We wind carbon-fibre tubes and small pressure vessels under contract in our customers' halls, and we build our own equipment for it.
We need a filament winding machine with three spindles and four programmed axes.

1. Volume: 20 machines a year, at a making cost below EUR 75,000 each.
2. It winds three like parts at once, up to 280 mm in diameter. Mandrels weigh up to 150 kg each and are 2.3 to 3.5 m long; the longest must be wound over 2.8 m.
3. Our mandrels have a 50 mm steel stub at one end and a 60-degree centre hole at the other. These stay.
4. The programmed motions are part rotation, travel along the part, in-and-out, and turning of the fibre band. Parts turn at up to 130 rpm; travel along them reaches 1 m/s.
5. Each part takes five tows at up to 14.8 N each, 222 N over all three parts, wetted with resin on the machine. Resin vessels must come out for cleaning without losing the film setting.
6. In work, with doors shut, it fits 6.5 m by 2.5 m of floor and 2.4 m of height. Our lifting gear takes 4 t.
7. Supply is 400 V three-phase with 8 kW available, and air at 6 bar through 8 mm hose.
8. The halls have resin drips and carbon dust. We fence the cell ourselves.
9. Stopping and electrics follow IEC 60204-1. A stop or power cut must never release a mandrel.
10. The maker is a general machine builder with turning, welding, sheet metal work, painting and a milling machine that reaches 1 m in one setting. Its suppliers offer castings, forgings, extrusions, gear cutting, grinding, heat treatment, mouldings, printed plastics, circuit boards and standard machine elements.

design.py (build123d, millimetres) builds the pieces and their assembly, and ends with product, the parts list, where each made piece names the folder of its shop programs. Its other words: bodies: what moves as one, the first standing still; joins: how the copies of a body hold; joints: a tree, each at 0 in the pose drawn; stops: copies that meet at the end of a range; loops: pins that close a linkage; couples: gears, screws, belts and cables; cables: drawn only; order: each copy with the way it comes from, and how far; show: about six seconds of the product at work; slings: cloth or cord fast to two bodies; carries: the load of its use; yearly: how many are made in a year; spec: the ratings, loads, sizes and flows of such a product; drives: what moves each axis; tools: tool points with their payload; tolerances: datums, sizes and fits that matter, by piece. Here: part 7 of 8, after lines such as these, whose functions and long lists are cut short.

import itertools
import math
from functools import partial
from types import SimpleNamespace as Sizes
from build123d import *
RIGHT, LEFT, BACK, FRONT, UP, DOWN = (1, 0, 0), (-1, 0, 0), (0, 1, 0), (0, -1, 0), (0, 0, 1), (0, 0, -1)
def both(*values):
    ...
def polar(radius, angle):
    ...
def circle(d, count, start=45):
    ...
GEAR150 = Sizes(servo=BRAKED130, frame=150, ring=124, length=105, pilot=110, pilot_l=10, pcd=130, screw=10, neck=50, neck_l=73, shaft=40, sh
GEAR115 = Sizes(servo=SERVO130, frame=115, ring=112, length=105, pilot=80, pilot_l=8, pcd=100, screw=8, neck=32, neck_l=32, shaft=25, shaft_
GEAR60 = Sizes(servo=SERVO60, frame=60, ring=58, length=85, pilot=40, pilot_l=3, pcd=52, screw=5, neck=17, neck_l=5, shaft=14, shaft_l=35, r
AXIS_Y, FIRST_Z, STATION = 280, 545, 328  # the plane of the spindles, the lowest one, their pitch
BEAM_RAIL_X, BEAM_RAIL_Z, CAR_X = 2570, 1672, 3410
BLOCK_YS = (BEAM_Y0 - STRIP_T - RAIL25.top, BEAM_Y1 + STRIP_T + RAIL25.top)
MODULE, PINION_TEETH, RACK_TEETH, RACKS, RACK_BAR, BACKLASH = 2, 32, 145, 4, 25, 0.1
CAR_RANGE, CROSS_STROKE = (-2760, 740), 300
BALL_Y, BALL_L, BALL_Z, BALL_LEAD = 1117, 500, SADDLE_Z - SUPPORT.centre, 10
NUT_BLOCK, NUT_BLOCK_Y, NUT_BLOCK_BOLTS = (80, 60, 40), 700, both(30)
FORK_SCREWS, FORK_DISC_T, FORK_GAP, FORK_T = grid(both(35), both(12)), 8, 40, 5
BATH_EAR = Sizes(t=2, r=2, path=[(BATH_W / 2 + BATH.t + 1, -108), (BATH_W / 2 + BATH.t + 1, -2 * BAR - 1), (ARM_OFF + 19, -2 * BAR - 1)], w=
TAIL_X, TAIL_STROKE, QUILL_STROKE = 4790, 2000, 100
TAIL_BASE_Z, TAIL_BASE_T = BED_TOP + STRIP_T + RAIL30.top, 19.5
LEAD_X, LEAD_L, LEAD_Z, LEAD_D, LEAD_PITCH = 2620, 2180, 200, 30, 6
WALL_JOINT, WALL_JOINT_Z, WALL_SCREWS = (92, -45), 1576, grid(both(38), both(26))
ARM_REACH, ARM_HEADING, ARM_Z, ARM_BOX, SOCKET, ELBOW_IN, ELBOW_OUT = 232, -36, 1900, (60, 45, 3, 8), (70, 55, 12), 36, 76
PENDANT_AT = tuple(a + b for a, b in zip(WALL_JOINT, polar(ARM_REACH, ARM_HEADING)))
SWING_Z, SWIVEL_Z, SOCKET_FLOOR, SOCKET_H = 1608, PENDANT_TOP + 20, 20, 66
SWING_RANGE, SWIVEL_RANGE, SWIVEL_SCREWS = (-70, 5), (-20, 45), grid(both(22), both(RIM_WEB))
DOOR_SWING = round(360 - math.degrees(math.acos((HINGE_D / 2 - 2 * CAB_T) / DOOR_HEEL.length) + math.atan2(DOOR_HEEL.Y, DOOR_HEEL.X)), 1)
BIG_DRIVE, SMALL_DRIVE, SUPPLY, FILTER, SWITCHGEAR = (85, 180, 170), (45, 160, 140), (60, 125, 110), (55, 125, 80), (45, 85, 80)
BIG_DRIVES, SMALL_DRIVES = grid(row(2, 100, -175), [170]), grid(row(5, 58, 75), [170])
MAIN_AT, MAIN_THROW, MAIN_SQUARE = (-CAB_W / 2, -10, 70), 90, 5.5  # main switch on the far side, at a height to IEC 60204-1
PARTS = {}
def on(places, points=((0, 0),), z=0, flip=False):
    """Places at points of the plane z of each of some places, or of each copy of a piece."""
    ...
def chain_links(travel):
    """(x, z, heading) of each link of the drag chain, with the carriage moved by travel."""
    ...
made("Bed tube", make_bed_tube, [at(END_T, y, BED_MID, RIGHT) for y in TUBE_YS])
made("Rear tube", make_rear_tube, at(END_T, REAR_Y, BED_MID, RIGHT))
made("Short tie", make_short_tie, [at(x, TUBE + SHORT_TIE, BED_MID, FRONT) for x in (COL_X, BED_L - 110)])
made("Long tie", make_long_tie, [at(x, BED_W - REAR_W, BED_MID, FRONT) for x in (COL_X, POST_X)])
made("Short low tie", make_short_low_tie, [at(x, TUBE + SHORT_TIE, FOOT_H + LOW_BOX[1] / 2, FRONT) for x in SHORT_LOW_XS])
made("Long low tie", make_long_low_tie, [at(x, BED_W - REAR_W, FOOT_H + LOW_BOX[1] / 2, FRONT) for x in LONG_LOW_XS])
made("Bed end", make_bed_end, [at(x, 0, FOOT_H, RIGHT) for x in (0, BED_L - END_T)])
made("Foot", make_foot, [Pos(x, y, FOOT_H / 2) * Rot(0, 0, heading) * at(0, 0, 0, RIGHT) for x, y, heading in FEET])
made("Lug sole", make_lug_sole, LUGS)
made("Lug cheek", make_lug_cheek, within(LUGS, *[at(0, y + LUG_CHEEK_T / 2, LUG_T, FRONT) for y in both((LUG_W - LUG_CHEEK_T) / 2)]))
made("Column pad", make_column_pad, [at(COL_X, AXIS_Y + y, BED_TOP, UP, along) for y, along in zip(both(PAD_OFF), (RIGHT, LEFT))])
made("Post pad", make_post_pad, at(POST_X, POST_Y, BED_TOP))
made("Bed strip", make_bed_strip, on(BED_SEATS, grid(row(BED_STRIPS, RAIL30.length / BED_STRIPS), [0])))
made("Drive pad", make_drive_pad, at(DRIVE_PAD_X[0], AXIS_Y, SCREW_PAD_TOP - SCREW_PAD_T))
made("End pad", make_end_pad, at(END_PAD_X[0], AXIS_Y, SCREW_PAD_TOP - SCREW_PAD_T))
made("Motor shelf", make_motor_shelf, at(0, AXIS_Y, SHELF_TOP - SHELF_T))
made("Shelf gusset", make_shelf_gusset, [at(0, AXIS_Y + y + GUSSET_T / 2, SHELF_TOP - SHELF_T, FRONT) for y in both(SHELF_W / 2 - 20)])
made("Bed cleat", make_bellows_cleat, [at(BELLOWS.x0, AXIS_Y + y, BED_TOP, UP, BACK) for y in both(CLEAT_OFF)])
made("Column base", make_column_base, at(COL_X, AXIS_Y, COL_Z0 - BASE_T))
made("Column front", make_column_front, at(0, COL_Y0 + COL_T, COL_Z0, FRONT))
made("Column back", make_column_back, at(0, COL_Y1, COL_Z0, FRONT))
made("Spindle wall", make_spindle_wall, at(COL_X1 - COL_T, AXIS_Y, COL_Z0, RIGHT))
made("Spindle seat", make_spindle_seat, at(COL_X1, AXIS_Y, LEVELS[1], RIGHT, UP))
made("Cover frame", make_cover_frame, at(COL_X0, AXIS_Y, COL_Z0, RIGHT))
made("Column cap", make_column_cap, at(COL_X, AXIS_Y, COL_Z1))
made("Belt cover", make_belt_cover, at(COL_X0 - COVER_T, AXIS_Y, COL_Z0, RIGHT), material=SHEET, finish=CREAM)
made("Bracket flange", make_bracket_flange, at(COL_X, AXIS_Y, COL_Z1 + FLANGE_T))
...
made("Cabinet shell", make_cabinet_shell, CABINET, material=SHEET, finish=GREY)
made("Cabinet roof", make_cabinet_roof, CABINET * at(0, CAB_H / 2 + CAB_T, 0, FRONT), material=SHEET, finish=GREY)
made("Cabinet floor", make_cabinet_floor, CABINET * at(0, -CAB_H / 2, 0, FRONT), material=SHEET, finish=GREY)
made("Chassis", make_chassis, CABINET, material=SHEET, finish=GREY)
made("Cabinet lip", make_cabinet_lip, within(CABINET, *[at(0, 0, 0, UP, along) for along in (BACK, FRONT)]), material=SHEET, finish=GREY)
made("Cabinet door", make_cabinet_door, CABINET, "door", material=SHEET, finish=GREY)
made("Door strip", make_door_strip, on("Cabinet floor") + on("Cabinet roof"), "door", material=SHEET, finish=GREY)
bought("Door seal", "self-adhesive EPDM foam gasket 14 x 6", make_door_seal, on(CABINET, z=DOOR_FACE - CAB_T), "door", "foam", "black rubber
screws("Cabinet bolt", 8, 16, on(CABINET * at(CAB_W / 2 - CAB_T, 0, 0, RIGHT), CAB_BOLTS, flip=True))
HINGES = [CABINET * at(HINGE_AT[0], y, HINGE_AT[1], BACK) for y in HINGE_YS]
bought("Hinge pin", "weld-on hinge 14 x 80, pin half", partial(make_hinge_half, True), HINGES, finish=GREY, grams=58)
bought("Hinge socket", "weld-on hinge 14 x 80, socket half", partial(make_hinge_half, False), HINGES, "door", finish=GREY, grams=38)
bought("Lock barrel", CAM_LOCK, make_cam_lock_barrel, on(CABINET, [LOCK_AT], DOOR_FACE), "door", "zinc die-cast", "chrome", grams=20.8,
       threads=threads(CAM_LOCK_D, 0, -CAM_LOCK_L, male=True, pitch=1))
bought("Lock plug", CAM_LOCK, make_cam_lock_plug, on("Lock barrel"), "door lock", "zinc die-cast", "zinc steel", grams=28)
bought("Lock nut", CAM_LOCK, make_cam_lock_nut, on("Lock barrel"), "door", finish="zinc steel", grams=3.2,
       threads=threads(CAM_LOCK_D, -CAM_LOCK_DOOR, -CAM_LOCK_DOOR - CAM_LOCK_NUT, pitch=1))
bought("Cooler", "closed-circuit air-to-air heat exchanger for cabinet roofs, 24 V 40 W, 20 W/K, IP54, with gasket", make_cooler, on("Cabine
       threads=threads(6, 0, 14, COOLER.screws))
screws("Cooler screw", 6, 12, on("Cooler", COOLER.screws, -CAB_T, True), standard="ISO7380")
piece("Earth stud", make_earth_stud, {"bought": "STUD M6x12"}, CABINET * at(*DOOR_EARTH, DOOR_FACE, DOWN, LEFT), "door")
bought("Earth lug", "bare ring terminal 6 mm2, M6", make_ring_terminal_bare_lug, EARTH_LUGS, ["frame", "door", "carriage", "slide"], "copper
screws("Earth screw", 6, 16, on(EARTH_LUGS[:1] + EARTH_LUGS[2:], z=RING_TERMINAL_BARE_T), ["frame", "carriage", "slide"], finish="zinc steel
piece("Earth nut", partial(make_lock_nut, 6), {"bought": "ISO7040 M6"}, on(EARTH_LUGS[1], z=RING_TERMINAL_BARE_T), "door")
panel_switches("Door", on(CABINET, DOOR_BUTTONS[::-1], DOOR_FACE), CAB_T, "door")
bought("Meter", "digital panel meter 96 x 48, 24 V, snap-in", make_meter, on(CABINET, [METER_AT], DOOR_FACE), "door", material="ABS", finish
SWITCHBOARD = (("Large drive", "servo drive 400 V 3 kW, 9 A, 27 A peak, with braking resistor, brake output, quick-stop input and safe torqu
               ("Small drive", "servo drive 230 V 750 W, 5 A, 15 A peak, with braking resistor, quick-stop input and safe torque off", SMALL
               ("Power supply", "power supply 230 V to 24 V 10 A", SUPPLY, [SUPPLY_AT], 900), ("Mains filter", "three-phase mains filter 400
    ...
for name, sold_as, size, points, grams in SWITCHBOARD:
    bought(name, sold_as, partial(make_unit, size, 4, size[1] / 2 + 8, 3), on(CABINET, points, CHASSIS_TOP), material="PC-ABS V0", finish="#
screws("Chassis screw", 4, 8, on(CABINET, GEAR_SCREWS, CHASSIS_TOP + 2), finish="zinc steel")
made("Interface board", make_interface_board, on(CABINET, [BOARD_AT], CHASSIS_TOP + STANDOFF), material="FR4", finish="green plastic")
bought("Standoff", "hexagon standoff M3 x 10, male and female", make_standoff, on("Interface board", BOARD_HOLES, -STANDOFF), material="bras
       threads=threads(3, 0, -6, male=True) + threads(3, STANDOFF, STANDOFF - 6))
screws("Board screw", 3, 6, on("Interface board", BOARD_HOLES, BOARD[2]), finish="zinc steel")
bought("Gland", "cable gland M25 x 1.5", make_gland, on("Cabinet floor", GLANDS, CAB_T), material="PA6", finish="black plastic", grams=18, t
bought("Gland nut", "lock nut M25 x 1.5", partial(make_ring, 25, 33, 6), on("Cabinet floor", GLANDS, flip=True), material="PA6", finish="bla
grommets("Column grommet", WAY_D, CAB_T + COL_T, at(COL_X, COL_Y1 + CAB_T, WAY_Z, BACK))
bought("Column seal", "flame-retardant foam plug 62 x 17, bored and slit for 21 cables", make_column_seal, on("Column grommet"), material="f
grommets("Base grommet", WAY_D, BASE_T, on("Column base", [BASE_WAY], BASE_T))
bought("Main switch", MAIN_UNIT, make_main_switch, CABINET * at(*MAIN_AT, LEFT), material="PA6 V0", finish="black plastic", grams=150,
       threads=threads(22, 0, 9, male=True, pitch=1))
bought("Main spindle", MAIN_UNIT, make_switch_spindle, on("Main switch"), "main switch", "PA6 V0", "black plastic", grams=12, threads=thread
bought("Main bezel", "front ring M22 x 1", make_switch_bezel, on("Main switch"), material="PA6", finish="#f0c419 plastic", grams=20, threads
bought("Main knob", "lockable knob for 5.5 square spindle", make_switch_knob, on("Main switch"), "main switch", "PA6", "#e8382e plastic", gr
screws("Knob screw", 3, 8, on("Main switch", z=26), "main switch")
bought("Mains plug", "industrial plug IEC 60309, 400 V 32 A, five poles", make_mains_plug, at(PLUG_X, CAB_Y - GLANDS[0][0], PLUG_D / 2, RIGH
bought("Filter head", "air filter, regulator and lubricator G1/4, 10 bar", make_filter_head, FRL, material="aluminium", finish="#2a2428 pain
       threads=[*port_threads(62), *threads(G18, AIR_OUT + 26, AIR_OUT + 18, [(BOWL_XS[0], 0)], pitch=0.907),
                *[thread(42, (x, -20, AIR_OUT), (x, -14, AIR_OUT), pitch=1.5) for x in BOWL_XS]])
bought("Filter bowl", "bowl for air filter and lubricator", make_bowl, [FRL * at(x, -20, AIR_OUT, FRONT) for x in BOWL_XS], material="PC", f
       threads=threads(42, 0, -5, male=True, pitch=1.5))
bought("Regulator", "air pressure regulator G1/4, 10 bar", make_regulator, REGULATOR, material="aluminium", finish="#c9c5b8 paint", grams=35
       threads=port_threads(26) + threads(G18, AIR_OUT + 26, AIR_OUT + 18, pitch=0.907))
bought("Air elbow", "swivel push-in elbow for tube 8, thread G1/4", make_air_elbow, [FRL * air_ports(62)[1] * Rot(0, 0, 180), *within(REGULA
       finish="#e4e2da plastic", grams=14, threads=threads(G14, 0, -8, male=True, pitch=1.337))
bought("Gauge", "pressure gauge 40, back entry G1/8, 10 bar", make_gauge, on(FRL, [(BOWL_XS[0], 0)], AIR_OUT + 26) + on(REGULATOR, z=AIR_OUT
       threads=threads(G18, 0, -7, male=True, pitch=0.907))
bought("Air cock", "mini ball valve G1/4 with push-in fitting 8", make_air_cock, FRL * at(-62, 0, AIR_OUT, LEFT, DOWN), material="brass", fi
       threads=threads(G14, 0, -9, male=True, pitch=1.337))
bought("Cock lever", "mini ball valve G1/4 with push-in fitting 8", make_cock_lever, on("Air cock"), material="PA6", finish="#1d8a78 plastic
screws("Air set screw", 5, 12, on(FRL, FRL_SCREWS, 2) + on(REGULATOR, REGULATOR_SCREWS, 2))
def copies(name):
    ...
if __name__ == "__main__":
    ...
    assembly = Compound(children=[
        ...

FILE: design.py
        *copies("Cross block screw"),  # Cross block screw
        *copies("Ball screw"),  # Ball screw
        *copies("Ball nut"),  # Ball nut
        *copies("Socket head screw M6x25"),  # Socket head screw M6x25
        *copies("Ball fixed support"),  # Ball fixed support
        *copies("Ball fixed race"),  # Ball fixed race
        *copies("Ball free support"),  # Ball free support
        *copies("Ball free race"),  # Ball free race
        *copies("Socket head screw M8x55"),  # Socket head screw M8x55
        *copies("Ball lock nut"),  # Ball lock nut
        *copies("Ball coupling"),  # Ball coupling
        *copies("Cross motor plate"),  # Cross motor plate
        *copies("Cross stator"),  # Cross stator
        *copies("Cross rotor"),  # Cross rotor
        *copies("Cross motor screw"),  # Cross motor screw
        *copies("Cross stop"),  # Cross stop
        *copies("Socket head screw M8x60"),  # Socket head screw M8x60
        *copies("Cross buffer"),  # Cross buffer
        *copies("Switch bracket"),  # Switch bracket
        *copies("Cross switch"),  # Cross switch
        *copies("Trip dog"),  # Trip dog
        *copies("Trip dog screw"),  # Trip dog screw
        *copies("Saddle grommet"),  # Saddle grommet
        *copies("Saddle lead grommet"),  # Saddle lead grommet
        *copies("Carriage box"),  # Carriage box
        *copies("Slide plate"),  # Slide plate
        *copies("Riser"),  # Riser
        *copies("Nut block"),  # Nut block
        *copies("Stop dog"),  # Stop dog
        *copies("Front upright"),  # Front upright
        *copies("Rear upright"),  # Rear upright
        *copies("Head arm"),  # Head arm
        *copies("Slot washer"),  # Slot washer
        *copies("Arm screw"),  # Arm screw
        *copies("Slot nut M8"),  # Slot nut M8
        *copies("Cross tie"),  # Cross tie
        *copies("Tie screw"),  # Tie screw
        *copies("Side tie"),  # Side tie
        *copies("Corner bracket"),  # Corner bracket
        *copies("Socket head screw M8x16"),  # Socket head screw M8x16
        *copies("Eye panel"),  # Eye panel
        *copies("Panel screw"),  # Panel screw
        *copies("Slot nut M6"),  # Slot nut M6
        *copies("Eye housing"),  # Eye housing
        *copies("Eye outer ring"),  # Eye outer ring
        *copies("Eye inner ring"),  # Eye inner ring
        *copies("Eye shaft"),  # Eye shaft
        *copies("Eye spacer"),  # Eye spacer
        *copies("Eye key"),  # Eye key
        *copies("Eye circlip"),  # Eye circlip
        *copies("Fork disc"),  # Fork disc
        *copies("Fork cheek"),  # Fork cheek
        *copies("Comb"),  # Comb
        *copies("Fork bar"),  # Fork bar
        *copies("Roller"),  # Roller
        *copies("Roller bush"),  # Roller bush
        *copies("Roller sleeve"),  # Roller sleeve
        *copies("Bar screw"),  # Bar screw
        *copies("Bar nut"),  # Bar nut
        *copies("Eye pulley"),  # Eye pulley
        *copies("Eye pulley screw"),  # Eye pulley screw
        *copies("Servo pulley"),  # Servo pulley
        *copies("Servo pulley screw"),  # Servo pulley screw
        *copies("Servo key"),  # Servo key
        *copies("Eye belt"),  # Eye belt
        *copies("Deck"),  # Deck
        *copies("Deck screw"),  # Deck screw
        *copies("Eye bracket"),  # Eye bracket
        *copies("Eye bracket screw"),  # Eye bracket screw
        *copies("Eye reducer"),  # Eye reducer
        *copies("Eye carrier"),  # Eye carrier
        *copies("Eye sun"),  # Eye sun
        *copies("Eye stator"),  # Eye stator
        *copies("Eye rotor"),  # Eye rotor
        *copies("Socket head screw M4x16"),  # Socket head screw M4x16
        *copies("Eye guard"),  # Eye guard
        *copies("Eye guard screw"),  # Eye guard screw
        *copies("Guide post"),  # Guide post
        *copies("Post screw"),  # Post screw
        *copies("Guide pin"),  # Guide pin
        *copies("Guide screw"),  # Guide screw
        *copies("Guide comb"),  # Guide comb
        *copies("Guide comb screw"),  # Guide comb screw
        *copies("Eyelet bracket"),  # Eyelet bracket
        *copies("Eyelet screw"),  # Eyelet screw
        *copies("Eyelet"),  # Eyelet
        *copies("Bath trough"),  # Bath trough
        *copies("Bath side"),  # Bath side
        *copies("Bath ear"),  # Bath ear
        *copies("Bath screw"),  # Bath screw
        *copies("Doctor blade"),  # Doctor blade
        *copies("Doctor screw"),  # Doctor screw
        *copies("Drum"),  # Drum
        *copies("Drum end"),  # Drum end
        *copies("Drum axle"),  # Drum axle
        *copies("Drum screw"),  # Drum screw
        *copies("Pillow block"),  # Pillow block
        *copies("Pillow ring"),  # Pillow ring
        *copies("Pillow ring screw"),  # Pillow ring screw
        *copies("Duct"),  # Duct
        *copies("Head box"),  # Head box
        *copies("Bed rail"),  # Bed rail
        *copies("Tail block"),  # Tail block
        *copies("Stay block"),  # Stay block
        *copies("Stay block screw"),  # Stay block screw
        *copies("Tail base"),  # Tail base
        *copies("Tail side"),  # Tail side
        *copies("Tail web"),  # Tail web
        *copies("Tail rib"),  # Tail rib
        *copies("Tail top"),  # Tail top
        *copies("Tail cleat"),  # Tail cleat
        *copies("Stay leg"),  # Stay leg
        *copies("Stay knee"),  # Stay knee
        *copies("Stay arm"),  # Stay arm
        *copies("Stay shoe"),  # Stay shoe
        *copies("Stay shim"),  # Stay shim
        *copies("Stay stop"),  # Stay stop
        *copies("Stay buffer"),  # Stay buffer
        *copies("Stay switch lug"),  # Stay switch lug
        *copies("Stay switch"),  # Stay switch
        *copies("Stay grommet"),  # Stay grommet
        *copies("Nut yoke"),  # Nut yoke
        *copies("Yoke shim"),  # Yoke shim
        *copies("Yoke bolt"),  # Yoke bolt
        *copies("Lead screw"),  # Lead screw
        *copies("Lead nut"),  # Lead nut
        *copies("Lead fixed support"),  # Lead fixed support
        *copies("Lead fixed race"),  # Lead fixed race
        *copies("Lead free support"),  # Lead free support
        *copies("Lead free race"),  # Lead free race
        *copies("Lead lock nut"),  # Lead lock nut
        *copies("Lead coupling"),  # Lead coupling
        *copies("Tail bracket"),  # Tail bracket
        *copies("Tail reducer"),  # Tail reducer
        *copies("Tail carrier"),  # Tail carrier
        *copies("Tail sun"),  # Tail sun
        *copies("Tail stator"),  # Tail stator
        *copies("Tail rotor"),  # Tail rotor
        *copies("Tail stop"),  # Tail stop
        *copies("Tail buffer"),  # Tail buffer
        *copies("Bed switch lug"),  # Bed switch lug
        *copies("Tail switch"),  # Tail switch
        *copies("Thrust block"),  # Thrust block
        *copies("Rope cleat"),  # Rope cleat
        *copies("Guide rope"),  # Guide rope
        *copies("Rope nut"),  # Rope nut
        *copies("Tail grommet"),  # Tail grommet
        *copies("Quill housing"),  # Quill housing
        *copies("Quill bolt"),  # Quill bolt
        *copies("Quill bush"),  # Quill bush
        *copies("Quill wiper"),  # Quill wiper
        *copies("Grease nipple"),  # Grease nipple
        *copies("Quill"),  # Quill
        *copies("Cylinder mount"),  # Cylinder mount
        *copies("Mount tube"),  # Mount tube
        *copies("Mount stud"),  # Mount stud
        *copies("Mount nut"),  # Mount nut
        *copies("Cylinder"),  # Cylinder
        *copies("Cylinder rod"),  # Cylinder rod
        *copies("Floating joint"),  # Floating joint
        *copies("Rod nut"),  # Rod nut
        *copies("Cylinder switch"),  # Cylinder switch
        *copies("Centre body"),  # Centre body
        *copies("Centre point"),  # Centre point
        *copies("Valve island"),  # Valve island
        *copies("Socket head screw M5x12"),  # Socket head screw M5x12
        *copies("Bed bellows frame"),  # Bed bellows frame
        *copies("Tail bellows frame"),  # Tail bellows frame
        *copies("Bellows"),  # Bellows
        *copies("Bellows strip"),  # Bellows strip
        *copies("Bellows strip screw"),  # Bellows strip screw
        *copies("Bellows screw"),  # Bellows screw
        *copies("Wall joint"),  # Wall joint
        *copies("Wall socket"),  # Wall socket
        *copies("Wall joint cap"),  # Wall joint cap
        *copies("Arm riser"),  # Arm riser
        *copies("Arm boom"),  # Arm boom
        *copies("Arm drop"),  # Arm drop
        *copies("Elbow"),  # Elbow
        *copies("Elbow cap"),  # Elbow cap
        *copies("Elbow cap screw"),  # Elbow cap screw
        *copies("Swivel socket"),  # Swivel socket
        *copies("Swivel foot"),  # Swivel foot
        *copies("Brake lever"),  # Brake lever
        *copies("Arm set screw"),  # Arm set screw
        *copies("Arm pin screw"),  # Arm pin screw
        *copies("Top rim"),  # Top rim
        *copies("Rim grommet"),  # Rim grommet
        *copies("Bottom rim"),  # Bottom rim
        *copies("Side rim"),  # Side rim
        *copies("Rim corner"),  # Rim corner
        *copies("Facia"),  # Facia
        *copies("Pendant back"),  # Pendant back
        *copies("Back screw"),  # Back screw
        *copies("Handle"),  # Handle
        *copies("Handle screw"),  # Handle screw
        *copies("Desk"),  # Desk
        *copies("Left desk cap"),  # Left desk cap
        *copies("Right desk cap"),  # Right desk cap
        *copies("Desk cap screw"),  # Desk cap screw
        *copies("Panel computer"),  # Panel computer
        *copies("Screen"),  # Screen
        *copies("Keyboard"),  # Keyboard
        *copies("Facia screw"),  # Facia screw
        *copies("Pendant selector"),  # Pendant selector
        *copies("Pendant stop button"),  # Pendant stop button
        *copies("Pendant ring nut"),  # Pendant ring nut
        *copies("Cabinet shell"),  # Cabinet shell
        *copies("Cabinet roof"),  # Cabinet roof
        *copies("Cabinet floor"),  # Cabinet floor
        *copies("Chassis"),  # Chassis
        *copies("Cabinet lip"),  # Cabinet lip
        *copies("Cabinet door"),  # Cabinet door
        *copies("Door strip"),  # Door strip
        *copies("Door seal"),  # Door seal
        *copies("Hinge pin"),  # Hinge pin
        *copies("Hinge socket"),  # Hinge socket
        *copies("Lock barrel"),  # Lock barrel
        *copies("Lock plug"),  # Lock plug
        *copies("Lock nut"),  # Lock nut
        *copies("Cooler"),  # Cooler
        *copies("Earth stud"),  # Earth stud
        *copies("Earth lug"),  # Earth lug
        *copies("Earth screw"),  # Earth screw
        *copies("Earth nut"),  # Earth nut
        *copies("Door selector"),  # Door selector
        *copies("Door stop button"),  # Door stop button
        *copies("Door ring nut"),  # Door ring nut
        *copies("Meter"),  # Meter
        *copies("Large drive"),  # Large drive
        *copies("Small drive"),  # Small drive
        *copies("Power supply"),  # Power supply
        *copies("Mains filter"),  # Mains filter
        *copies("Terminals"),  # Terminals
        *copies("Breaker"),  # Breaker
        *copies("Drive breaker"),  # Drive breaker
        *copies("Control breaker"),  # Control breaker
        *copies("Earth bar"),  # Earth bar
        *copies("Contactor"),  # Contactor
        *copies("Safety relay"),  # Safety relay
        *copies("Standstill monitor"),  # Standstill monitor
        *copies("Chassis screw"),  # Chassis screw
        *copies("Interface board"),  # Interface board
        *copies("Standoff"),  # Standoff
        *copies("Board screw"),  # Board screw
        *copies("Gland"),  # Gland
        *copies("Gland nut"),  # Gland nut
        *copies("Column grommet"),  # Column grommet
        *copies("Column seal"),  # Column seal
        *copies("Base grommet"),  # Base grommet
        *copies("Main switch"),  # Main switch
        *copies("Main spindle"),  # Main spindle
        *copies("Main bezel"),  # Main bezel
        *copies("Main knob"),  # Main knob
        *copies("Knob screw"),  # Knob screw
        *copies("Mains plug"),  # Mains plug
        *copies("Filter head"),  # Filter head
        *copies("Filter bowl"),  # Filter bowl
        *copies("Regulator"),  # Regulator
        *copies("Air elbow"),  # Air elbow
        *copies("Gauge"),  # Gauge
        *copies("Air cock"),  # Air cock
        *copies("Cock lever"),  # Cock lever
    ])


# ================================================================ joins
def every(*names):
    """All copies of pieces; a name with a number stands for that copy."""
    def named(name):
        use, _, number = name.rpartition("-")
        return PARTS[name].copies if name in PARTS else [PARTS[use].copies[int(number) - 1] if use in PARTS else name]

    return [copy for name in names for copy in named(name)]


def share(name, k, shares=3):
    """The k-th of equal shares of a piece's copies."""
    count = len(PARTS[name].places) // shares
    return every(name)[k * count:(k + 1) * count]


def join(kind, names, *others):
    """Pairs the copies of a piece evenly with those of each of the others."""
    pairs = []
    for other in others:
        a, b = (side if isinstance(side, list) else every(side) for side in (names, other))
        count = max(len(a), len(b))
        pairs += [[a[k * len(a) // count], b[k * len(b) // count], kind] for k in range(count)]
    return pairs


weld, press, clamp = partial(join, "weld"), partial(join, "press"), partial(join, "clamp")
WALLS = ("Column front", "Column back", "Spindle wall", "Cover frame")
JOINS = [
    # Screws and set screws on what turns and the floating joints go in with medium threadlocker; listed as plain threads
    # MAG fillet welds. Rail, rack and screw seats, pads and bases are milled or ground after welding, and bolt holes drilled.
    # Post, spindle drive, nut yoke and stay are aligned on their shims; headstock, spindle drive and pinion are then dowelled.
    *weld("Short tie", "Bed tube-1", "Bed tube-2"), *weld("Short low tie", "Bed tube-1", "Bed tube-2"),
    *weld("Long tie", "Bed tube-2", "Rear tube"), *weld("Long low tie", "Bed tube-2", "Rear tube"), *weld("Bed end", "Bed tube-1", "Bed tube-2", "Rear tube"),
    *weld("Foot", ["Bed tube-1", "Rear tube-1", "Bed tube-2", "Rear tube-1", "Bed tube-2"]),
    *weld("Lug cheek", "Lug sole", ["Bed tube-1", "Rear tube-1", "Bed end-1", "Bed end-1", "Bed end-2", "Bed end-2"]),
    *weld("Bed tube", "Column pad", "Bed strip", "Bed cleat", "Drive pad", "End pad"), *weld("Post pad", "Long tie-2", "Rear tube"), *weld("Shelf gusset", "Bed end-1", "Motor shelf"),
    *weld("Thrust block", "Drive pad"), *weld("Rope cleat", "Bed tube-1"), *weld("Bed switch lug", "Bed tube-2"),
    *weld("Column base", *WALLS), *weld("Column cap", *WALLS), *weld("Spindle wall", "Spindle seat", "Idler stud", *WALLS[:2]), *weld("Cover frame", *WALLS[:2]),
    *weld("Bracket side", "Bracket flange", "Bracket hood", "Bracket throat", "Beam plate"), *weld("Bracket flange", "Bracket hood", "Bracket throat"),
    *weld("Stand upright", "Stand foot", "Stand rib"), *weld("Stand rib", "Stand foot"), *weld("Post", "Post plate"),
    *weld("Beam", "Beam cap", "Beam pad", "Beam strip", "Rack strip", "Carriage stop", "Beam switch lug"), *weld("Mast leg", "Mast foot", "Mast knee"), *weld("Mast knee", "Mast arm"),
    *weld("Tail side", "Tail base", "Tail web", "Tail top"), *weld("Tail rib", "Tail web", "Tail side-1", "Tail side-2"), *weld("Tail top", "Tail web", "Stay leg"),
    *weld("Tail cleat", "Tail base"), *weld("Stay knee", "Stay leg", "Stay arm"), *weld("Stay arm", "Stay shoe"), *weld("Stay stop", "Stay shoe", "Stay switch lug"),
    # TIG welds
    *weld("Fork cheek", "Fork disc"), *weld("Bath side", "Bath trough", "Bath ear"), *weld("Cabinet lip", "Cabinet shell", every("Cabinet roof", "Cabinet floor")),
    *weld("Cabinet shell", "Cabinet roof", "Cabinet floor", "Chassis", "Hinge pin"), *weld("Cabinet door", "Door strip", "Hinge socket"),
    *press("Taper cup", "Cartridge"), *press("Taper cone", every("Drive spindle", "Spindle")), *press("Spindle seal", "Bearing cap"),
    *press("Eye outer ring", "Eye housing"), *press("Eye inner ring", "Eye shaft"), *press("Drum end", "Drum"), *press("Roller bush", "Roller"), *press("Earth stud", "Cabinet door"),
    *press("Column dowel", "Column pad"), *press("Stand dowel", "Motor shelf"), *press("Drive dowel", "Rear cheek"), *clamp("Cylinder switch", "Cylinder"),
    *press("Quill housing", "Quill bush", "Quill wiper"), *press("Ball free race", "Ball screw"), *press("Lead free race", "Lead screw"),
    *press("Centre body", "Quill"),  # a self-holding Morse taper, which a fork wedge frees
    *clamp("Spindle sun", "Spindle rotor"), *clamp("Carriage sun", "Carriage rotor"), *clamp("Eye sun", "Eye rotor"), *clamp("Tail sun", "Tail rotor"),
    *clamp("Ball coupling", "Ball screw", "Cross rotor"), *clamp("Lead coupling", "Lead screw", "Tail carrier"),
    *join("snap", "Meter", "Cabinet door"), *join("glue", "Column grommet", "Column seal", "Column back"),
    *join("glue", "Screen", "Panel computer"), *join("glue", "Bellows", "Bed bellows frame", "Tail bellows frame"),
    *join("glue", "Eyelet", "Eyelet bracket"), *join("glue", "Door seal", "Cabinet door"),
]


# ================================================================ order of assembly
def carried(body):
    return [copy for name, part in PARTS.items() for copy, carrier in zip(every(name), part.bodies) if carrier == body]


def put(way, travel, *names):
    names = [copy for name in names for copy in (name if isinstance(name, list) else every(name))]
    return {"put": names, "from": [round(v, 6) for v in way], "travel": travel} if way else {"put": names}


def led(path, *names):
    return put(None, 0, *names) | {"path": path}


def singly(way, travel, *names):
    return [put(way, travel, copy) for copy in put(None, 0, *names)["put"]]


def group(name, first, *later):
    return {"group": name, "steps": [put(None, 0, first), *later]}


def axial(travel, name, numbers=None, sign=1):
    """Steps that bring a piece's copies in along their own axes, one step for each direction."""
    ways = {}
    for k, place in enumerate(PARTS[name].places):
        if numbers is None or k in numbers:
            ways.setdefault(tuple(round(sign * v, 6) + 0.0 for v in place.z_axis.direction), []).append(every(name)[k])
    return [put(way, travel, names) for way, names in ways.items()]


def gear_unit(name, k=1):
    return [f"{name} {part}-{k}" for part in ("reducer", "carrier", "sun")]


def motor_steps(name, way, k=0, shares=1):
    return [put(way, 70, f"{name} stator-{k + 1}", f"{name} rotor-{k + 1}"), put(way, 180, share(f"{name} motor screw", k, shares))]


def stop_steps(name, way):
    return [put(way, 80, f"{name} stop"), put(way, 70, f"{name} stop screw"), *axial(14, f"{name} buffer")]


def screw_group(name, forth, back, holder):
    return group(f"{name} screw", every(f"{name} screw", f"{name} nut"), put(back, 90, f"{name} fixed support", f"{name} fixed race"), put(back, 50, f"{name} lock nut"),
                 put(back, 30, f"{name} coupling"), put(forth, 160, holder), *singly(back, 30, f"{name} nut screw"), put(forth, 30, f"{name} free support", f"{name} free race"))


def cartridge_steps(k):
    n, spindle = k + 1, every("Drive spindle", "Spindle")[k]
    rear, front = 2 * k + 1, 2 * k + 2
    keys = (["Pulley key-1", "Coupling key-1"], ["Pulley key-2", "Pulley key-3"], [])[k]
    return [group(f"cap {rear}", f"Bearing cap-{rear}", put(RIGHT, 20, f"Spindle seal-{rear}")), group(f"cap {front}", f"Bearing cap-{front}", put(LEFT, 20, f"Spindle seal-{front}")),
            group(f"shaft {n}", spindle, put(LEFT, 300, f"@cap {front}"), put(LEFT, 290, f"Taper cup-{front}", f"Taper cone-{front}")),  # the warmed cone goes on the bare shaft
            group(f"cartridge {n}", f"Cartridge-{n}", put(RIGHT, 330, f"@shaft {n}"), put(LEFT, 200, f"Taper cup-{rear}", f"Taper cone-{rear}"),
                  put(LEFT, 180, f"@cap {rear}"), *axial(50, "Cap screw", range(8 * k, 8 * n)),
                  put(LEFT, 190, f"Seal sleeve-{n}"), put(LEFT, 180, f"Spindle nut-{n}"), *singly(BACK, 20, keys)),
            put(RIGHT, 290, f"@cartridge {n}"), put(RIGHT, 90, share("Cartridge bolt", k)), put(RIGHT, 20, f"Backplate-{n}"), put(RIGHT, 50, share("Backplate screw", k))]

def head_steps(k):
    n, rear, front = k + 1, 2 * k + 1, 2 * k + 2
    return [group(f"roller {n}", f"Roller-{n}", *axial(15, "Roller bush", (2 * k, rear)), put(LEFT, 50, f"Roller sleeve-{n}")),
            group(f"fork {n}", f"Fork disc-{n}", put(FRONT, 20, share("Fork cheek", k)), put(UP, 70, f"Comb-{n}", f"Fork bar-{n}"), put(UP, 70, f"@roller {n}"),
                  put(LEFT, 70, share("Bar screw", k)), put(RIGHT, 20, share("Bar nut", k))),
            group(f"eye shaft {n}", f"Eye shaft-{n}", put(BACK, 120, f"Eye outer ring-{front}", f"Eye inner ring-{front}"), put(BACK, 100, f"Eye spacer-{n}")),
            group(f"eye {n}", f"Eye housing-{n}", put(FRONT, 120, f"@eye shaft {n}"), put(BACK, 70, f"Eye outer ring-{rear}", f"Eye inner ring-{rear}"),  # pressed by both rings at once
                  put(BACK, 50, f"Eye circlip-{n}"), put(RIGHT, 50, f"Eye key-{n}"), put(BACK, 40, f"Eye pulley-{n}"), put(LEFT, 45, f"Eye pulley screw-{n}")),
            put(FRONT, 120, f"@eye {n}"), put(FRONT, 40, share("Eye housing screw", k)), put(FRONT, 20, f"@fork {n}"), put(FRONT, 30, share("Fork screw", k)),
            group(f"guide {n}", f"Guide post-{n}", put(RIGHT, 30, share("Guide pin", k)), put(UP, 15, share("Guide screw", k)), put(RIGHT, 20, share("Guide comb", k)),
                  put(RIGHT, 60, share("Guide comb screw", k))),
            group(f"eyelets {n}", f"Eyelet bracket-{n}", put(BACK, 70, share("Eyelet", k))),
            group(f"eye drive {n}", f"Eye bracket-{n}", put(BACK, 50, gear_unit("Eye", n)), put(FRONT, 60, share("Eye reducer screw", k)), *motor_steps("Eye", BACK, k, 3),
                  put(RIGHT, 40, f"Servo key-{n}"), put(FRONT, 50, f"Servo pulley-{n}"), put(LEFT, 40, f"Servo pulley screw-{n}")),
            led([(0, 0, 10), (0, 60, 0), (0, 0, 30), (0, 800, 0)], f"@eye drive {n}"), *singly(UP, 130, share("Eye bracket screw", k)), {"put": [f"Eye belt-{n}"], "in_place": "threaded"},
            led([(0, 0, 80), (0, 130, 0), (300, 0, 0)], f"Eye guard-{n}"), *singly(UP, 20, share("Eye guard screw", k)),
            put(UP, 20, f"@guide {n}"), *singly(UP, 110, share("Post screw", k)),
            group(f"drum {n}", f"Drum-{n}", *axial(30, "Drum end", (2 * k, rear)), put(LEFT, 180, f"Drum axle-{n}"), put(BACK, 110, share("Drum screw", k)),
                  *[put(way, 40, f"Pillow block-{j}", f"Pillow ring-{j}") for j, way in ((rear, RIGHT), (front, LEFT))], put(UP, 110, share("Pillow ring screw", k))),
            led([(0, 0, 100), (0, 400, 0)], f"@drum {n}"), *singly(UP, 40, share("Axle screw", k)),
            put(BACK, 140, f"Doctor blade-{n}"), *singly(UP, 20, share("Doctor screw", k)), put(BACK, 80, f"@eyelets {n}"), *singly(UP, 20, share("Eyelet screw", k))]


def bath_steps(k):
    n, left, right = k + 1, 2 * k + 1, 2 * k + 2
    return [group(f"bath {n}", f"Bath trough-{n}", *[put(way, 20, f"{name}-{j}") for name in ("Bath side", "Bath ear") for j, way in ((left, LEFT), (right, RIGHT))]),
            *singly(DOWN, 20, share("Bath screw", k)), led([(0, BATH_EAR.draw, 0), (0, 0, -76), (0, 400, 0)], f"@bath {n}")]


ARM_OUT = (*polar(1, ARM_HEADING), 0)
ORDER = [
    group("bed", "Bed tube-1", put(BACK, 20, "Short tie", "Short low tie", "Drive pad", "End pad"), put(BACK, 20, "Bed tube-2"), put(BACK, 20, "Long tie", "Long low tie"),
          put(BACK, 20, "Rear tube"), put(LEFT, 20, "Bed end-1"), put(RIGHT, 20, "Bed end-2"), put(DOWN, 20, "Foot"), put(UP, 160, "Lug cheek"),
          put(FRONT, 90, "Lug sole-1"), put(BACK, 90, "Lug sole-2"), put(LEFT, 90, share("Lug sole", 1)), put(RIGHT, 90, share("Lug sole", 2)),
          put(UP, 20, "Column pad", "Post pad", "Bed strip", "Bed cleat"), put(UP, 150, "Thrust block", "Rope cleat", "Bed switch lug"), put(LEFT, 20, "Shelf gusset"), put(UP, 20, "Motor shelf")),
    put(None, 0, "@bed"), put(UP, 20, "Bed rail"), put(UP, 50, "Bed rail screw"), put(RIGHT, 340, "Tail block"), *stop_steps("Tail", UP), put(UP, 170, "Tail switch"),
    screw_group("Lead", RIGHT, LEFT, "Nut yoke"), put(UP, 150, "@Lead screw"), put(UP, 70, "Lead support screw"),
    {"put": ["Guide rope-1"], "in_place": "threaded"}, *[led([(x, 0, 0), (0, 0, 100)], nut) for x, nut in zip(both(14), every("Rope nut"))],
    group("tail drive", "Tail bracket", put(LEFT, 50, gear_unit("Tail")), put(RIGHT, 60, "Tail reducer screw"), *motor_steps("Tail", LEFT)),
    put(LEFT, 80, "@tail drive"), put(UP, 90, "Tail bracket screw"),
    group("headstock", "Column base", put(UP, 20, "Spindle wall"), put(LEFT, 30, "Idler stud"), put(UP, 1200, "Column front", "Column back"), put(LEFT, 30, "Cover frame"), put(UP, 20, "Column cap"), put(RIGHT, 50, "Spindle seat")),
    put(RIGHT, 300, "@headstock"), put(UP, 50, "Column bolt"), put(UP, 50, "Ledge bolt"), put(UP, 50, "Column dowel-1"), led([(0, 0, 55), (0, 200, 0)], "Column dowel-2"),
    led([(0, 0, 260), (-200, 0, 0)], "Base grommet"), *[step for k in range(3) for step in cartridge_steps(k)],
    put(LEFT, 160, "Spindle pulley-1", "Spindle pulley-2", "Pulley collar-2"), led([(0, -15, 0), (-200, 0, 0)], "Collar screw-2"), {"put": ["Spindle belt-1"], "in_place": "threaded"},
    led([(0, 20, 0), (-150, 0, 0)], "Pulley key-4"), put(LEFT, 120, "Spindle pulley-3", "Spindle pulley-4", "Pulley collar-1"), {"put": ["Spindle belt-2"], "in_place": "threaded"},
    put(LEFT, 50, "End washer"), put(LEFT, 70, "End screw"), led([(0, -15, 0), (-150, 0, 0)], "Collar screw-1"), put(LEFT, 130, "Idler sleeve", "Idler wheel"), put(LEFT, 150, "Idler screw"),
    put(LEFT, 80, "Spindle coupling"),
    group("spindle reducer", "Reducer adapter", put(LEFT, 130, gear_unit("Spindle")), put(RIGHT, 120, "Spindle reducer screw")),
    group("spindle drive", "Stand foot", put(UP, 20, "Stand upright"), put(UP, 220, "Stand rib"), put(LEFT, 200, "@spindle reducer"),
          *[led([(-32, 0, 0), (0, y, z), (-300, 0, 0)], screw) for (y, z), screw in zip(circle(40, 4), every("Adapter screw"))], put(BACK, 20, "Coupling key-2"), *motor_steps("Spindle", LEFT)),
    put(UP, 20, "Stand shim"), put(LEFT, 220, "@spindle drive"), put(UP, 50, "Stand bolt", "Stand dowel"), put(FRONT, 30, "Coupling screw"), led([(-40, 0, 0), (0, 0, 260), (-100, 0, 0)], "Belt cover"),
    put(LEFT, 20, "Cover screw"), put(UP, 230, "Coupling guard"), *singly(UP, 20, "Guard screw"),
    put(RIGHT, 20, "Chuck"), put(RIGHT, 130, "Chuck screw"),
    group("upper bracket", "Bracket flange", put(UP, 20, "Bracket side-1"), put(RIGHT, 250, "Bracket hood", "Bracket throat"), put(RIGHT, 60, "Bracket side-2"), put(BACK, 20, "Beam plate")),
    put(UP, 20, "@upper bracket"), *singly(DOWN, 40, "Flange bolt"),
    group("post", "Post", put(DOWN, 20, "Post plate-1"), put(UP, 20, "Post plate-2")), put(UP, 20, "Post shim"), put(UP, 20, "@post"), put(UP, 50, "Post foot bolt"),
    group("beam", "Beam", put(LEFT, 20, "Beam cap-1"), put(RIGHT, 20, "Beam cap-2"), *axial(20, "Beam strip"), put(FRONT, 20, "Beam pad"), put(BACK, 20, "Rack strip", "Carriage stop", "Beam switch lug"),
          *axial(20, "Beam rail"), *axial(40, "Beam rail screw"), put(RIGHT, 1560, "Carriage block", "Stay block"), *singly(BACK, 40, "Rack"),
          put(BACK, 40, "Rack screw"), *axial(16, "Carriage buffer"), put(UP, 80, "Carriage switch"),
          *axial(20, "Beam grommet"), put(BACK, 20, "Beam lead grommet"), put(UP, 20, "Chain tray"), put(UP, 70, "Tray screw"), put(UP, 70, "Trunking"), put(UP, 90, "Trunking screw")),
    led([(0, 5, 0), (0, 0, 340)], "@beam"), put(FRONT, 40, "Beam bolt"), put(DOWN, 40, "Post head bolt"),
    *[step for n in (1, 2, 3) for step in (
        group(f"quill housing {n}", f"Quill housing-{n}", put(RIGHT, 50, f"Quill bush-{2 * n - 1}"), put(LEFT, 60, f"Quill bush-{2 * n}"), put(LEFT, 20, f"Quill wiper-{n}"),
              put(BACK, 40, f"Grease nipple-{n}")),
        group(f"quill {n}", f"Cylinder mount-{n}", put(RIGHT, 90, f"Cylinder-{n}", f"Cylinder rod-{n}"), put(LEFT, 100, share("Cylinder screw", n - 1)), put(UP, 50, f"Cylinder switch-{n}"),
              *[put(LEFT, 50, f"{name}-{n}") for name in ("Rod nut", "Floating joint", "Quill")], put(LEFT, 470, f"Mount tube-{n}")))],
    group("tailstock", "Tail base", put(UP, 20, "Tail side-1"), put(BACK, 20, "Tail web"), put(LEFT, 200, "Tail rib"), put(BACK, 40, "Tail side-2"), put(UP, 20, "Tail top"),
          put(LEFT, 60, "Tail cleat"), put(UP, 20, "Stay leg"), put(UP, 60, "Stay knee"), put(BACK, 60, "Stay arm"), put(BACK, 20, "Stay shoe"),
          put(LEFT, 20, "Stay stop"), put(FRONT, 20, "Stay switch lug"), put(LEFT, 70, "Stay buffer"), put(DOWN, 40, "Stay switch"), put(UP, 30, "Stay grommet"),
          *[put(LEFT, 200, f"@quill housing {n}") for n in (1, 2, 3)], put(LEFT, 200, "Quill bolt"), *[put(RIGHT, 350, f"@quill {n}") for n in (1, 2, 3)],
          put(RIGHT, 560, "Mount stud"), put(RIGHT, 320, "Mount nut"), put(LEFT, 120, "Centre body", "Centre point"), put(RIGHT, 100, "Valve island"), put(RIGHT, 100, "Valve screw"),
          led([(0, 0, 30), (-80, 0, 0)], "Tail grommet")),
    put(UP, 20, "Yoke shim"), put(UP, 130, "@tailstock"), put(UP, 35, "Tail block screw"), led([(0, 0, 42), (-150, 0, 0)], "Yoke bolt"), put(UP, 100, "Stay shim"), put(FRONT, 30, "Stay block screw"),
    group("bellows", "Bellows", put(LEFT, 20, "Bed bellows frame"), put(RIGHT, 20, "Tail bellows frame"), put(DOWN, 90, "Bellows strip"), put(LEFT, 20, "Bellows strip screw")),
    put(UP, 70, "@bellows"), *axial(40, "Bellows screw"),
    group("head frame", "Cross tie-1", put(LEFT, 20, "Front upright-1"), put(RIGHT, 20, "Front upright-2"), *axial(10, "Tie washer", (0, 2)), *axial(70, "Tie screw", (0, 2)),
          put(DOWN, 1100, "Panel nut", "Corner post nut-3", "Corner post nut-4"), put(FRONT, 20, "Eye panel"), put(FRONT, 30, "Panel screw"),
          put(BACK, 100, "Head arm"), put(BACK, 800, "Arm nut", "Deck nut", "Axle nut", "Doctor nut", "Post nut", "Eyelet nut", "Bath nut"), put(BACK, 800, "Deck"), put(UP, 25, "Deck screw"),
          put(LEFT, 20, "Rear upright-1"), put(RIGHT, 20, "Rear upright-2"), *axial(10, "Arm washer"), *axial(60, "Arm screw"),
          put(UP, 60, "Cross tie-2"), *axial(10, "Tie washer", (1, 3)), *axial(70, "Tie screw", (1, 3)),
          put(DOWN, 1100, "Duct nut", "Corner post nut-1", "Corner post nut-2"),
          *[step for k, way in enumerate((LEFT, RIGHT)) for step in (
              group(f"side tie {k + 1}", f"Side tie-{k + 1}", put(FRONT, 400, every("Corner tie nut")[k::2], every("Head box nut") * k)), put(way, 50, f"@side tie {k + 1}"))],
          *axial(20, "Corner bracket"), *axial(60, "Corner tie screw"), *axial(60, "Corner post screw"),
          *[step for steps_of in (head_steps, bath_steps) for k in range(3) for step in steps_of(k)],
          put(FRONT, 20, "Duct"), put(FRONT, 50, "Duct screw"),
          put(UP, 20, "Slide plate"), put(UP, 40, "Upright screw"), put(UP, 20, "Stop dog"), put(UP, 70, "Dog screw")),
    screw_group("Ball", FRONT, BACK, "Nut block"),
    group("rear cheek", "Rear cheek", put(FRONT, 20, "Pinion guard"), put(FRONT, 50, "Limiter"), put(FRONT, 60, "Pinion guard screw")),
    put(FRONT, 20, "Front cheek"), put(BACK, 60, "@rear cheek"), *axial(35, "Carriage block screw"), put(UP, 80, "Trip dog"), put(BACK, 35, "Trip dog screw"),
    *[group(f"cross switch {n}", f"Switch bracket-{n}", put(RIGHT, 35, f"Cross switch-{n}")) for n in (1, 2)],
    group("saddle", "Saddle", put(DOWN, 20, "Cross rail"), put(DOWN, 30, "Cross rail screw"), put(FRONT, 400, "Cross block"), *stop_steps("Cross", DOWN),
          put(UP, 30, "Saddle grommet", "Saddle lead grommet"),
          put(DOWN, 70, "@Ball screw"), put(DOWN, 70, "Ball support screw"), put(BACK, 20, "Cross motor plate"), put(BACK, 30, "Cross plate bolt"), *motor_steps("Cross", BACK),
          put(UP, 20, "Carriage box", "Earth lug-3"), put(UP, 80, "Carriage box screw", "Earth screw-2")),
    put(DOWN, 100, "@saddle"), put(DOWN, 120, "Cheek bolt"), *[put(DOWN, 60, f"@cross switch {n}") for n in (1, 2)], put(DOWN, 70, "Switch bracket screw"),
    put(DOWN, 50, "Riser"), put(DOWN, 60, "@head frame"),
    *[led([(0, 0, -200), (0, 40, 0), (x, 0, 0)], share("Cross block screw", k, 2), f"Nut block bolt-{k + 1}") for k, x in enumerate(both(300))],
    put(DOWN, 20, "Head box"), put(DOWN, 80, "Head box screw"), *[led([(0, 0, -30), (300, 0, 0)], name) for name in ("Earth lug-4", "Earth screw-3")],
    put(LEFT, 220, "Skirt-1"), put(RIGHT, 220, "Skirt-2"), *axial(20, "Skirt screw"),
    group("carriage drive", "Drive plate", put(BACK, 80, gear_unit("Carriage")), put(FRONT, 90, "Carriage reducer screw"), put(RIGHT, 20, "Pinion key"), put(FRONT, 50, "Pinion"),
          put(FRONT, 20, "Pinion washer"), put(FRONT, 30, "Pinion screw"), *motor_steps("Carriage", BACK)),
    put(BACK, 200, "@carriage drive"), put(BACK, 40, "Drive plate bolt", "Drive dowel"),
    group("mast", "Mast leg", put(FRONT, 20, "Mast foot"), put(UP, 40, "Mast knee"), put(FRONT, 40, "Mast arm")), put(UP, 100, "@mast"), put(BACK, 90, "Mast bolt"),
    put(UP, 70, "Chain foot"), put(UP, 80, "Chain foot screw"), put(RIGHT, 20, "Chain head"), put(RIGHT, 20, "Chain head screw"),
    *[{"put": [link], "in_place": "opened"} for link in every("Chain link")],
    group("cabinet", "Cabinet shell", put(UP, 650, "Chassis"), put(UP, 20, "Cabinet roof"), put(DOWN, 20, "Cabinet floor"), put(LEFT, 20, "Cabinet lip"), put(BACK, 20, "Hinge pin"),
          put(UP, 20, "Cooler"), led([(0, 0, -30), (-250, 0, 0)], "Cooler screw"), put(DOWN, 20, "Gland"), led([(0, 0, 20), (0, -40, 0), (-250, 0, 0)], "Gland nut"),
          led([(0, -70, 0), (-250, 0, 0)], "Main switch", "Main spindle"),
          put(BACK, 30, "Main bezel"), put(BACK, 20, "Main knob"), put(BACK, 20, "Knob screw")),
    put(BACK, 20, "@cabinet"), led([(0, 60, 0), (-300, 0, 0)], "Cabinet bolt", "Column grommet", "Earth lug-1"), led([(0, 60, 0), (-300, 0, 0)], "Earth screw-1", "Column seal"),
    put(LEFT, 250, *[unit[0] for unit in SWITCHBOARD], "Standoff"), put(LEFT, 250, "Chassis screw", "Interface board"),
    put(LEFT, 250, "Board screw"),
    group("door", "Cabinet door", put(DOWN, 20, "Door strip-1"), put(UP, 20, "Door strip-2"), put(BACK, 20, "Hinge socket"), put(LEFT, 60, "Door selector", "Door stop button", "Meter"), put(RIGHT, 60, "Door ring nut"),
          put(LEFT, 30, "Earth stud"), put(RIGHT, 30, "Earth lug-2"), put(RIGHT, 30, "Earth nut"),
          put(LEFT, 30, "Lock barrel"), put(RIGHT, 30, "Lock nut"), put(RIGHT, 60, "Door seal")),
    led([(0, 0, 27), (0, 100, 0)], "@door") | {"turn": {"at": list(HINGES[0].position), "axis": DOWN, "angle": 90}},
    # The plug comes in its barrel; the door is hung open, then shut, and the cam turned behind the frame
    led([(-60, 0, 0), (0, 0, 450)], "Lock plug") | {"turn": {"at": list(on("Lock barrel")[0].position), "axis": LEFT, "angle": 90}, "aside": {copy: [-200, 0, 0] for copy in carried("door")}},
    put(FRONT, 20, "Filter head"), put(DOWN, 10, "Filter bowl"), put(FRONT, 20, "Regulator"), put(FRONT, 80, "Air set screw", "Gauge"), put(LEFT, 20, "Air cock", "Cock lever"), *axial(15, "Air elbow"),
    put(FRONT, 20, "Wall joint", "Wall socket", "Wall joint cap"), put(FRONT, 110, "Wall joint screw"), put(UP, 60, "Arm riser"), put(UP, 60, "Elbow-1"), put(ARM_OUT, 60, "Arm boom"),
    put(ARM_OUT, 60, "Elbow-2"), put(DOWN, 60, "Arm drop"), *axial(20, "Elbow cap"), *axial(20, "Elbow cap screw"),
    group("facia", "Facia", put(FRONT, 70, "Panel computer", "Screen"), put(FRONT, 60, "Keyboard", "Pendant selector", "Pendant stop button"), put(BACK, 70, "Facia screw", "Pendant ring nut")),
    *[group(f"side rim {n}", f"Side rim-{n}", put(out, 20, f"Handle-{n}"), put(inside, 50, share("Handle screw", n - 1, 2))) for n, out, inside in ((1, LEFT, RIGHT), (2, RIGHT, LEFT))],
    group("pendant", "Bottom rim", put(UP, 20, "@facia"), put(LEFT, 20, "@side rim 1"), put(RIGHT, 20, "@side rim 2"), put(UP, 20, "Top rim"), put(UP, 20, "Rim grommet"), put(FRONT, 170, "Rim corner"),
          *axial(50, "Rim screw"), put(BACK, 20, "Pendant back"), put(BACK, 20, "Back screw"), put(DOWN, 20, "Desk"), put(DOWN, 20, "Desk screw"),
          put(LEFT, 30, "Left desk cap"), put(RIGHT, 30, "Right desk cap"), put(UP, 20, "Desk cap screw"), put(UP, 20, "Swivel foot", "Swivel socket", "Brake lever"), put(UP, 100, "Swivel screw")),
    put(DOWN, 60, "@pendant"), *axial(12, "Arm pin screw"), *axial(10, "Arm set screw"), put(BACK, 100, "Mains plug"),
]


# ================================================================ joints
def hinge(name, base, place, axis, **more):
    return {"name": name, "type": "hinge", "on": base, "moves": name, "at": list(place.position), "axis": axis, **more}


def slide(name, base, body, place, axis, span, **more):
    return {"name": name, "type": "slide", "on": base, "moves": body, "at": list(place.position), "axis": axis, "range": span, **more}


def couple(follows, drive, between, **more):
    return {"follows": follows, "drive": drive, "between": between, **more}


def geared(name, rotor, shaft, gear, k=1):
    return couple(rotor, shaft, [f"{name} sun-{k}", f"{name} carrier-{k}"], ratio=gear.ratio, unit=True)


def driven(joint, motor, rated, peak, speed, k=1, brake=False):
    return {"joint": joint, "by": [f"{motor} stator-{k}", f"{motor} rotor-{k}"], "rated": rated, "peak": peak, "speed": speed, "brake": brake}


def chain_bends(travel):
    headings = [heading for _, _, heading in chain_links(travel)]
    return [b - a for a, b in zip([0, *headings], headings)]


STATIONS, LINK_BEND = (1, 2, 3), 52
# A slide's range runs from buffer to buffer; its switches trip 60 (carriage), 15 (cross feed) and 22 (tailstock) before these.
# With the tailstock set in by more than 190, the stay's switch and buffer end the carriage's stroke, and stop the tailstock at a parked carriage.
JOINTS = [
    *[hinge(f"spindle {n}", "frame", place, RIGHT) for n, place in zip(STATIONS, SPINDLES)], hinge("spindle rotor", "frame", SPINDLE_GEAR, RIGHT),
    *[hinge(f"idler {n}", "frame", place, RIGHT) for n, place in zip(STATIONS, IDLERS)],
    slide("carriage", "frame", "carriage", Pos(CAR_X, BLOCK_YS[0], BEAM_RAIL_Z), RIGHT, CAR_RANGE),
    hinge("pinion", "carriage", CARRIAGE_GEAR, BACK), hinge("carriage rotor", "carriage", CARRIAGE_GEAR, BACK),
    slide("cross feed", "carriage", "slide", Pos(CAR_X, NUT_BLOCK_Y, BALL_Z), BACK, (0, CROSS_STROKE)), hinge("ball screw", "carriage", CROSS_SERVO, BACK),
    *[hinge(f"eye {n}", "slide", place, BACK, range=(-180, 180)) for n, place in zip(STATIONS, EYES)],
    *[hinge(f"eye {part} {n}", "slide", place, BACK) for part in ("drive", "rotor") for n, place in zip(STATIONS, EYE_GEARS)],
    *[hinge(f"drum {n}", "slide", place, RIGHT) for n, place in zip(STATIONS, DRUMS)],
    *[hinge(f"roller {n}", f"eye {n}", place, RIGHT) for n, place in zip(STATIONS, on("Roller", z=FORK_GAP / 2))],
    slide("tailstock", "frame", "tailstock", Pos(TAIL_X, AXIS_Y, TAIL_BASE_Z), RIGHT, (-TAIL_STROKE, 0), after={"carriage": -TAIL_STROKE}),
    hinge("lead screw", "frame", TAIL_GEAR, RIGHT), hinge("tail rotor", "frame", TAIL_GEAR, RIGHT),
    *[slide(f"quill {n}", "tailstock", f"quill {n}", place, LEFT, (0, QUILL_STROKE)) for n, place in zip(STATIONS, QUILLS)],
    *[hinge(f"centre {n}", f"quill {n}", place, RIGHT) for n, place in zip(STATIONS, on("Centre point", z=60))],
    hinge("arm", "frame", Pos(*WALL_JOINT, SWING_Z), UP, range=SWING_RANGE, holds_by=["Wall joint-1", "Wall socket-1"]),
    hinge("pendant", "arm", Pos(*PENDANT_AT, SWIVEL_Z), UP, range=SWIVEL_RANGE, holds_by=["Swivel socket-1", "Swivel foot-1"]),
    hinge("door", "frame", HINGES[0], DOWN, range=(0, DOOR_SWING), after={"door lock": 90}, holds_by=["Lock plug-1", "Cabinet shell-1"], lifts_off=True),
    hinge("door lock", "door", on("Lock barrel")[0], LEFT, range=(0, 90), holds_by=["Lock plug-1", "Lock barrel-1"]),
    hinge("main switch", "frame", on("Main switch")[0], BACK, range=(0, MAIN_THROW), holds_by=["Main spindle-1", "Main switch-1"]),
    *[hinge(link, base, place, FRONT, range=(-bend, LINK_BEND - bend), limp=True) for link, base, place, bend in zip(LINKS, ["frame", *LINKS], LINK_PLACES, chain_bends(0))],
]
COUPLES = [
    geared("Spindle", "spindle rotor", "spindle 1", GEAR150),
    couple("spindle 2", "spindle 1", ["Spindle pulley-2", "Spindle pulley-1"], belt="Spindle belt-1"),
    couple("spindle 3", "spindle 2", ["Spindle pulley-4", "Spindle pulley-3"], belt="Spindle belt-2"),
    *[couple(f"idler {n}", f"spindle {n}", [f"Idler wheel-{n}", f"Spindle pulley-{2 * n - 1}"], belt=f"Spindle belt-{n}", crossed=True) for n in STATIONS[:2]],
    couple("pinion", "carriage", ["Pinion-1", "Rack-4"], ratio=360 / (math.pi * MODULE * PINION_TEETH)), geared("Carriage", "carriage rotor", "pinion", GEAR115),
    couple("ball screw", "cross feed", ["Ball screw-1", "Ball nut-1"], ratio=-360 / BALL_LEAD, unit=True),
    *[couple(f"eye drive {n}", f"eye {n}", [f"Servo pulley-{n}", f"Eye pulley-{n}"], belt=f"Eye belt-{n}") for n in STATIONS],
    *[geared("Eye", f"eye rotor {n}", f"eye drive {n}", GEAR60, n) for n in STATIONS],
    couple("lead screw", "tailstock", ["Lead screw-1", "Lead nut-1"], ratio=-360 / LEAD_PITCH, unit=True), geared("Tail", "tail rotor", "lead screw", GEAR60),
]
STOPS = [
    *[{"joint": "carriage", "at": end, "between": ["Rear cheek-1", buffer]} for end, buffer in zip(CAR_RANGE, every("Carriage buffer"))],
    *[{"joint": "cross feed", "at": end, "between": ["Stop dog-1", buffer]} for end, buffer in zip((0, CROSS_STROKE), every("Cross buffer"))],
    *[{"joint": "tailstock", "at": end, "between": ["Nut yoke-1", buffer]} for end, buffer in zip((-TAIL_STROKE, 0), every("Tail buffer"))],
    *[{"joint": f"quill {n}", "at": end, "between": [f"Cylinder rod-{n}", f"Cylinder-{n}"]} for n in STATIONS for end in (0, QUILL_STROKE)],
    *[{"joint": "arm", "at": end, "between": ["Wall socket-1", "Wall joint-1"]} for end in SWING_RANGE],
    *[{"joint": "pendant", "at": end, "between": ["Swivel foot-1", "Swivel socket-1"]} for end in SWIVEL_RANGE],
    *[{"joint": "main switch", "at": end, "between": ["Main spindle-1", "Main switch-1"]} for end in (0, MAIN_THROW)],
    *[{"joint": "door", "at": end, "between": ["Cabinet door-1", "Cabinet shell-1"]} for end in (0, DOOR_SWING)],
]


# ================================================================ cables and hoses
BEND, AIR_HOSE, EARTH_WIRE = 3.3, "#1f6fd6 plastic", "#8fbf1f plastic"  # a cable bends round so many of its diameters
LANE, LOOM_UP, LOOM_U, LOOM_V = 8, 2, 255, 310  # the pitch of cables side by side, and where their middle lies in the cable way and in the cabinet
# For each servo its drive, and the (diameter, lanes across, lanes up) of its power and its encoder cable
SERVO_LANES = {("Carriage", 0): (BIG_DRIVES[1], BIG_DRIVE, (9, 0.5, 1), (6, 1.5, 1)), ("Cross", 0): (SMALL_DRIVES[0], SMALL_DRIVE, (7, 0.5, 0), (6, 1.5, 0)),
               **{("Eye", k): (SMALL_DRIVES[k + 1], SMALL_DRIVE, (7, -0.5, 1 - k), (6, -1.5, 1 - k)) for k in range(3)},
               ("Tail", 0): (SMALL_DRIVES[4], SMALL_DRIVE, (7, -0.5, -2), (6, -1.5, -2))}


def spot(place, x, y, z):
    return (place * Pos(x, y, z)).position


def laid(d, corners, body="frame"):
    """Points and headings of a cable that runs straight from corner to corner."""
    corners = [Vector(corner) for corner in corners]
    ways = [(b - a).normalized() for a, b in zip(corners, corners[1:])]
    points = [(corners[0], ways[0])]
    for corner, come, go in zip(corners[1:], ways, ways[1:]):
        setback = BEND * d * math.tan(math.radians(come.get_angle(go) / 2))
        points += [(corner - come * setback, come), (corner + go * setback, go)]
    return [[body, list(point), list(way)] for point, way in [*points, (corners[-1], ways[-1])]]


def hung(*points):
    """Points and headings of a cable that hangs free; the first and the last point only give its heading."""
    points = [Vector(point) for point in points]
    return [["frame", list(b), list(((c - b).normalized() + (b - a).normalized()).normalized())] for a, b, c in zip(points, points[1:], points[2:])]
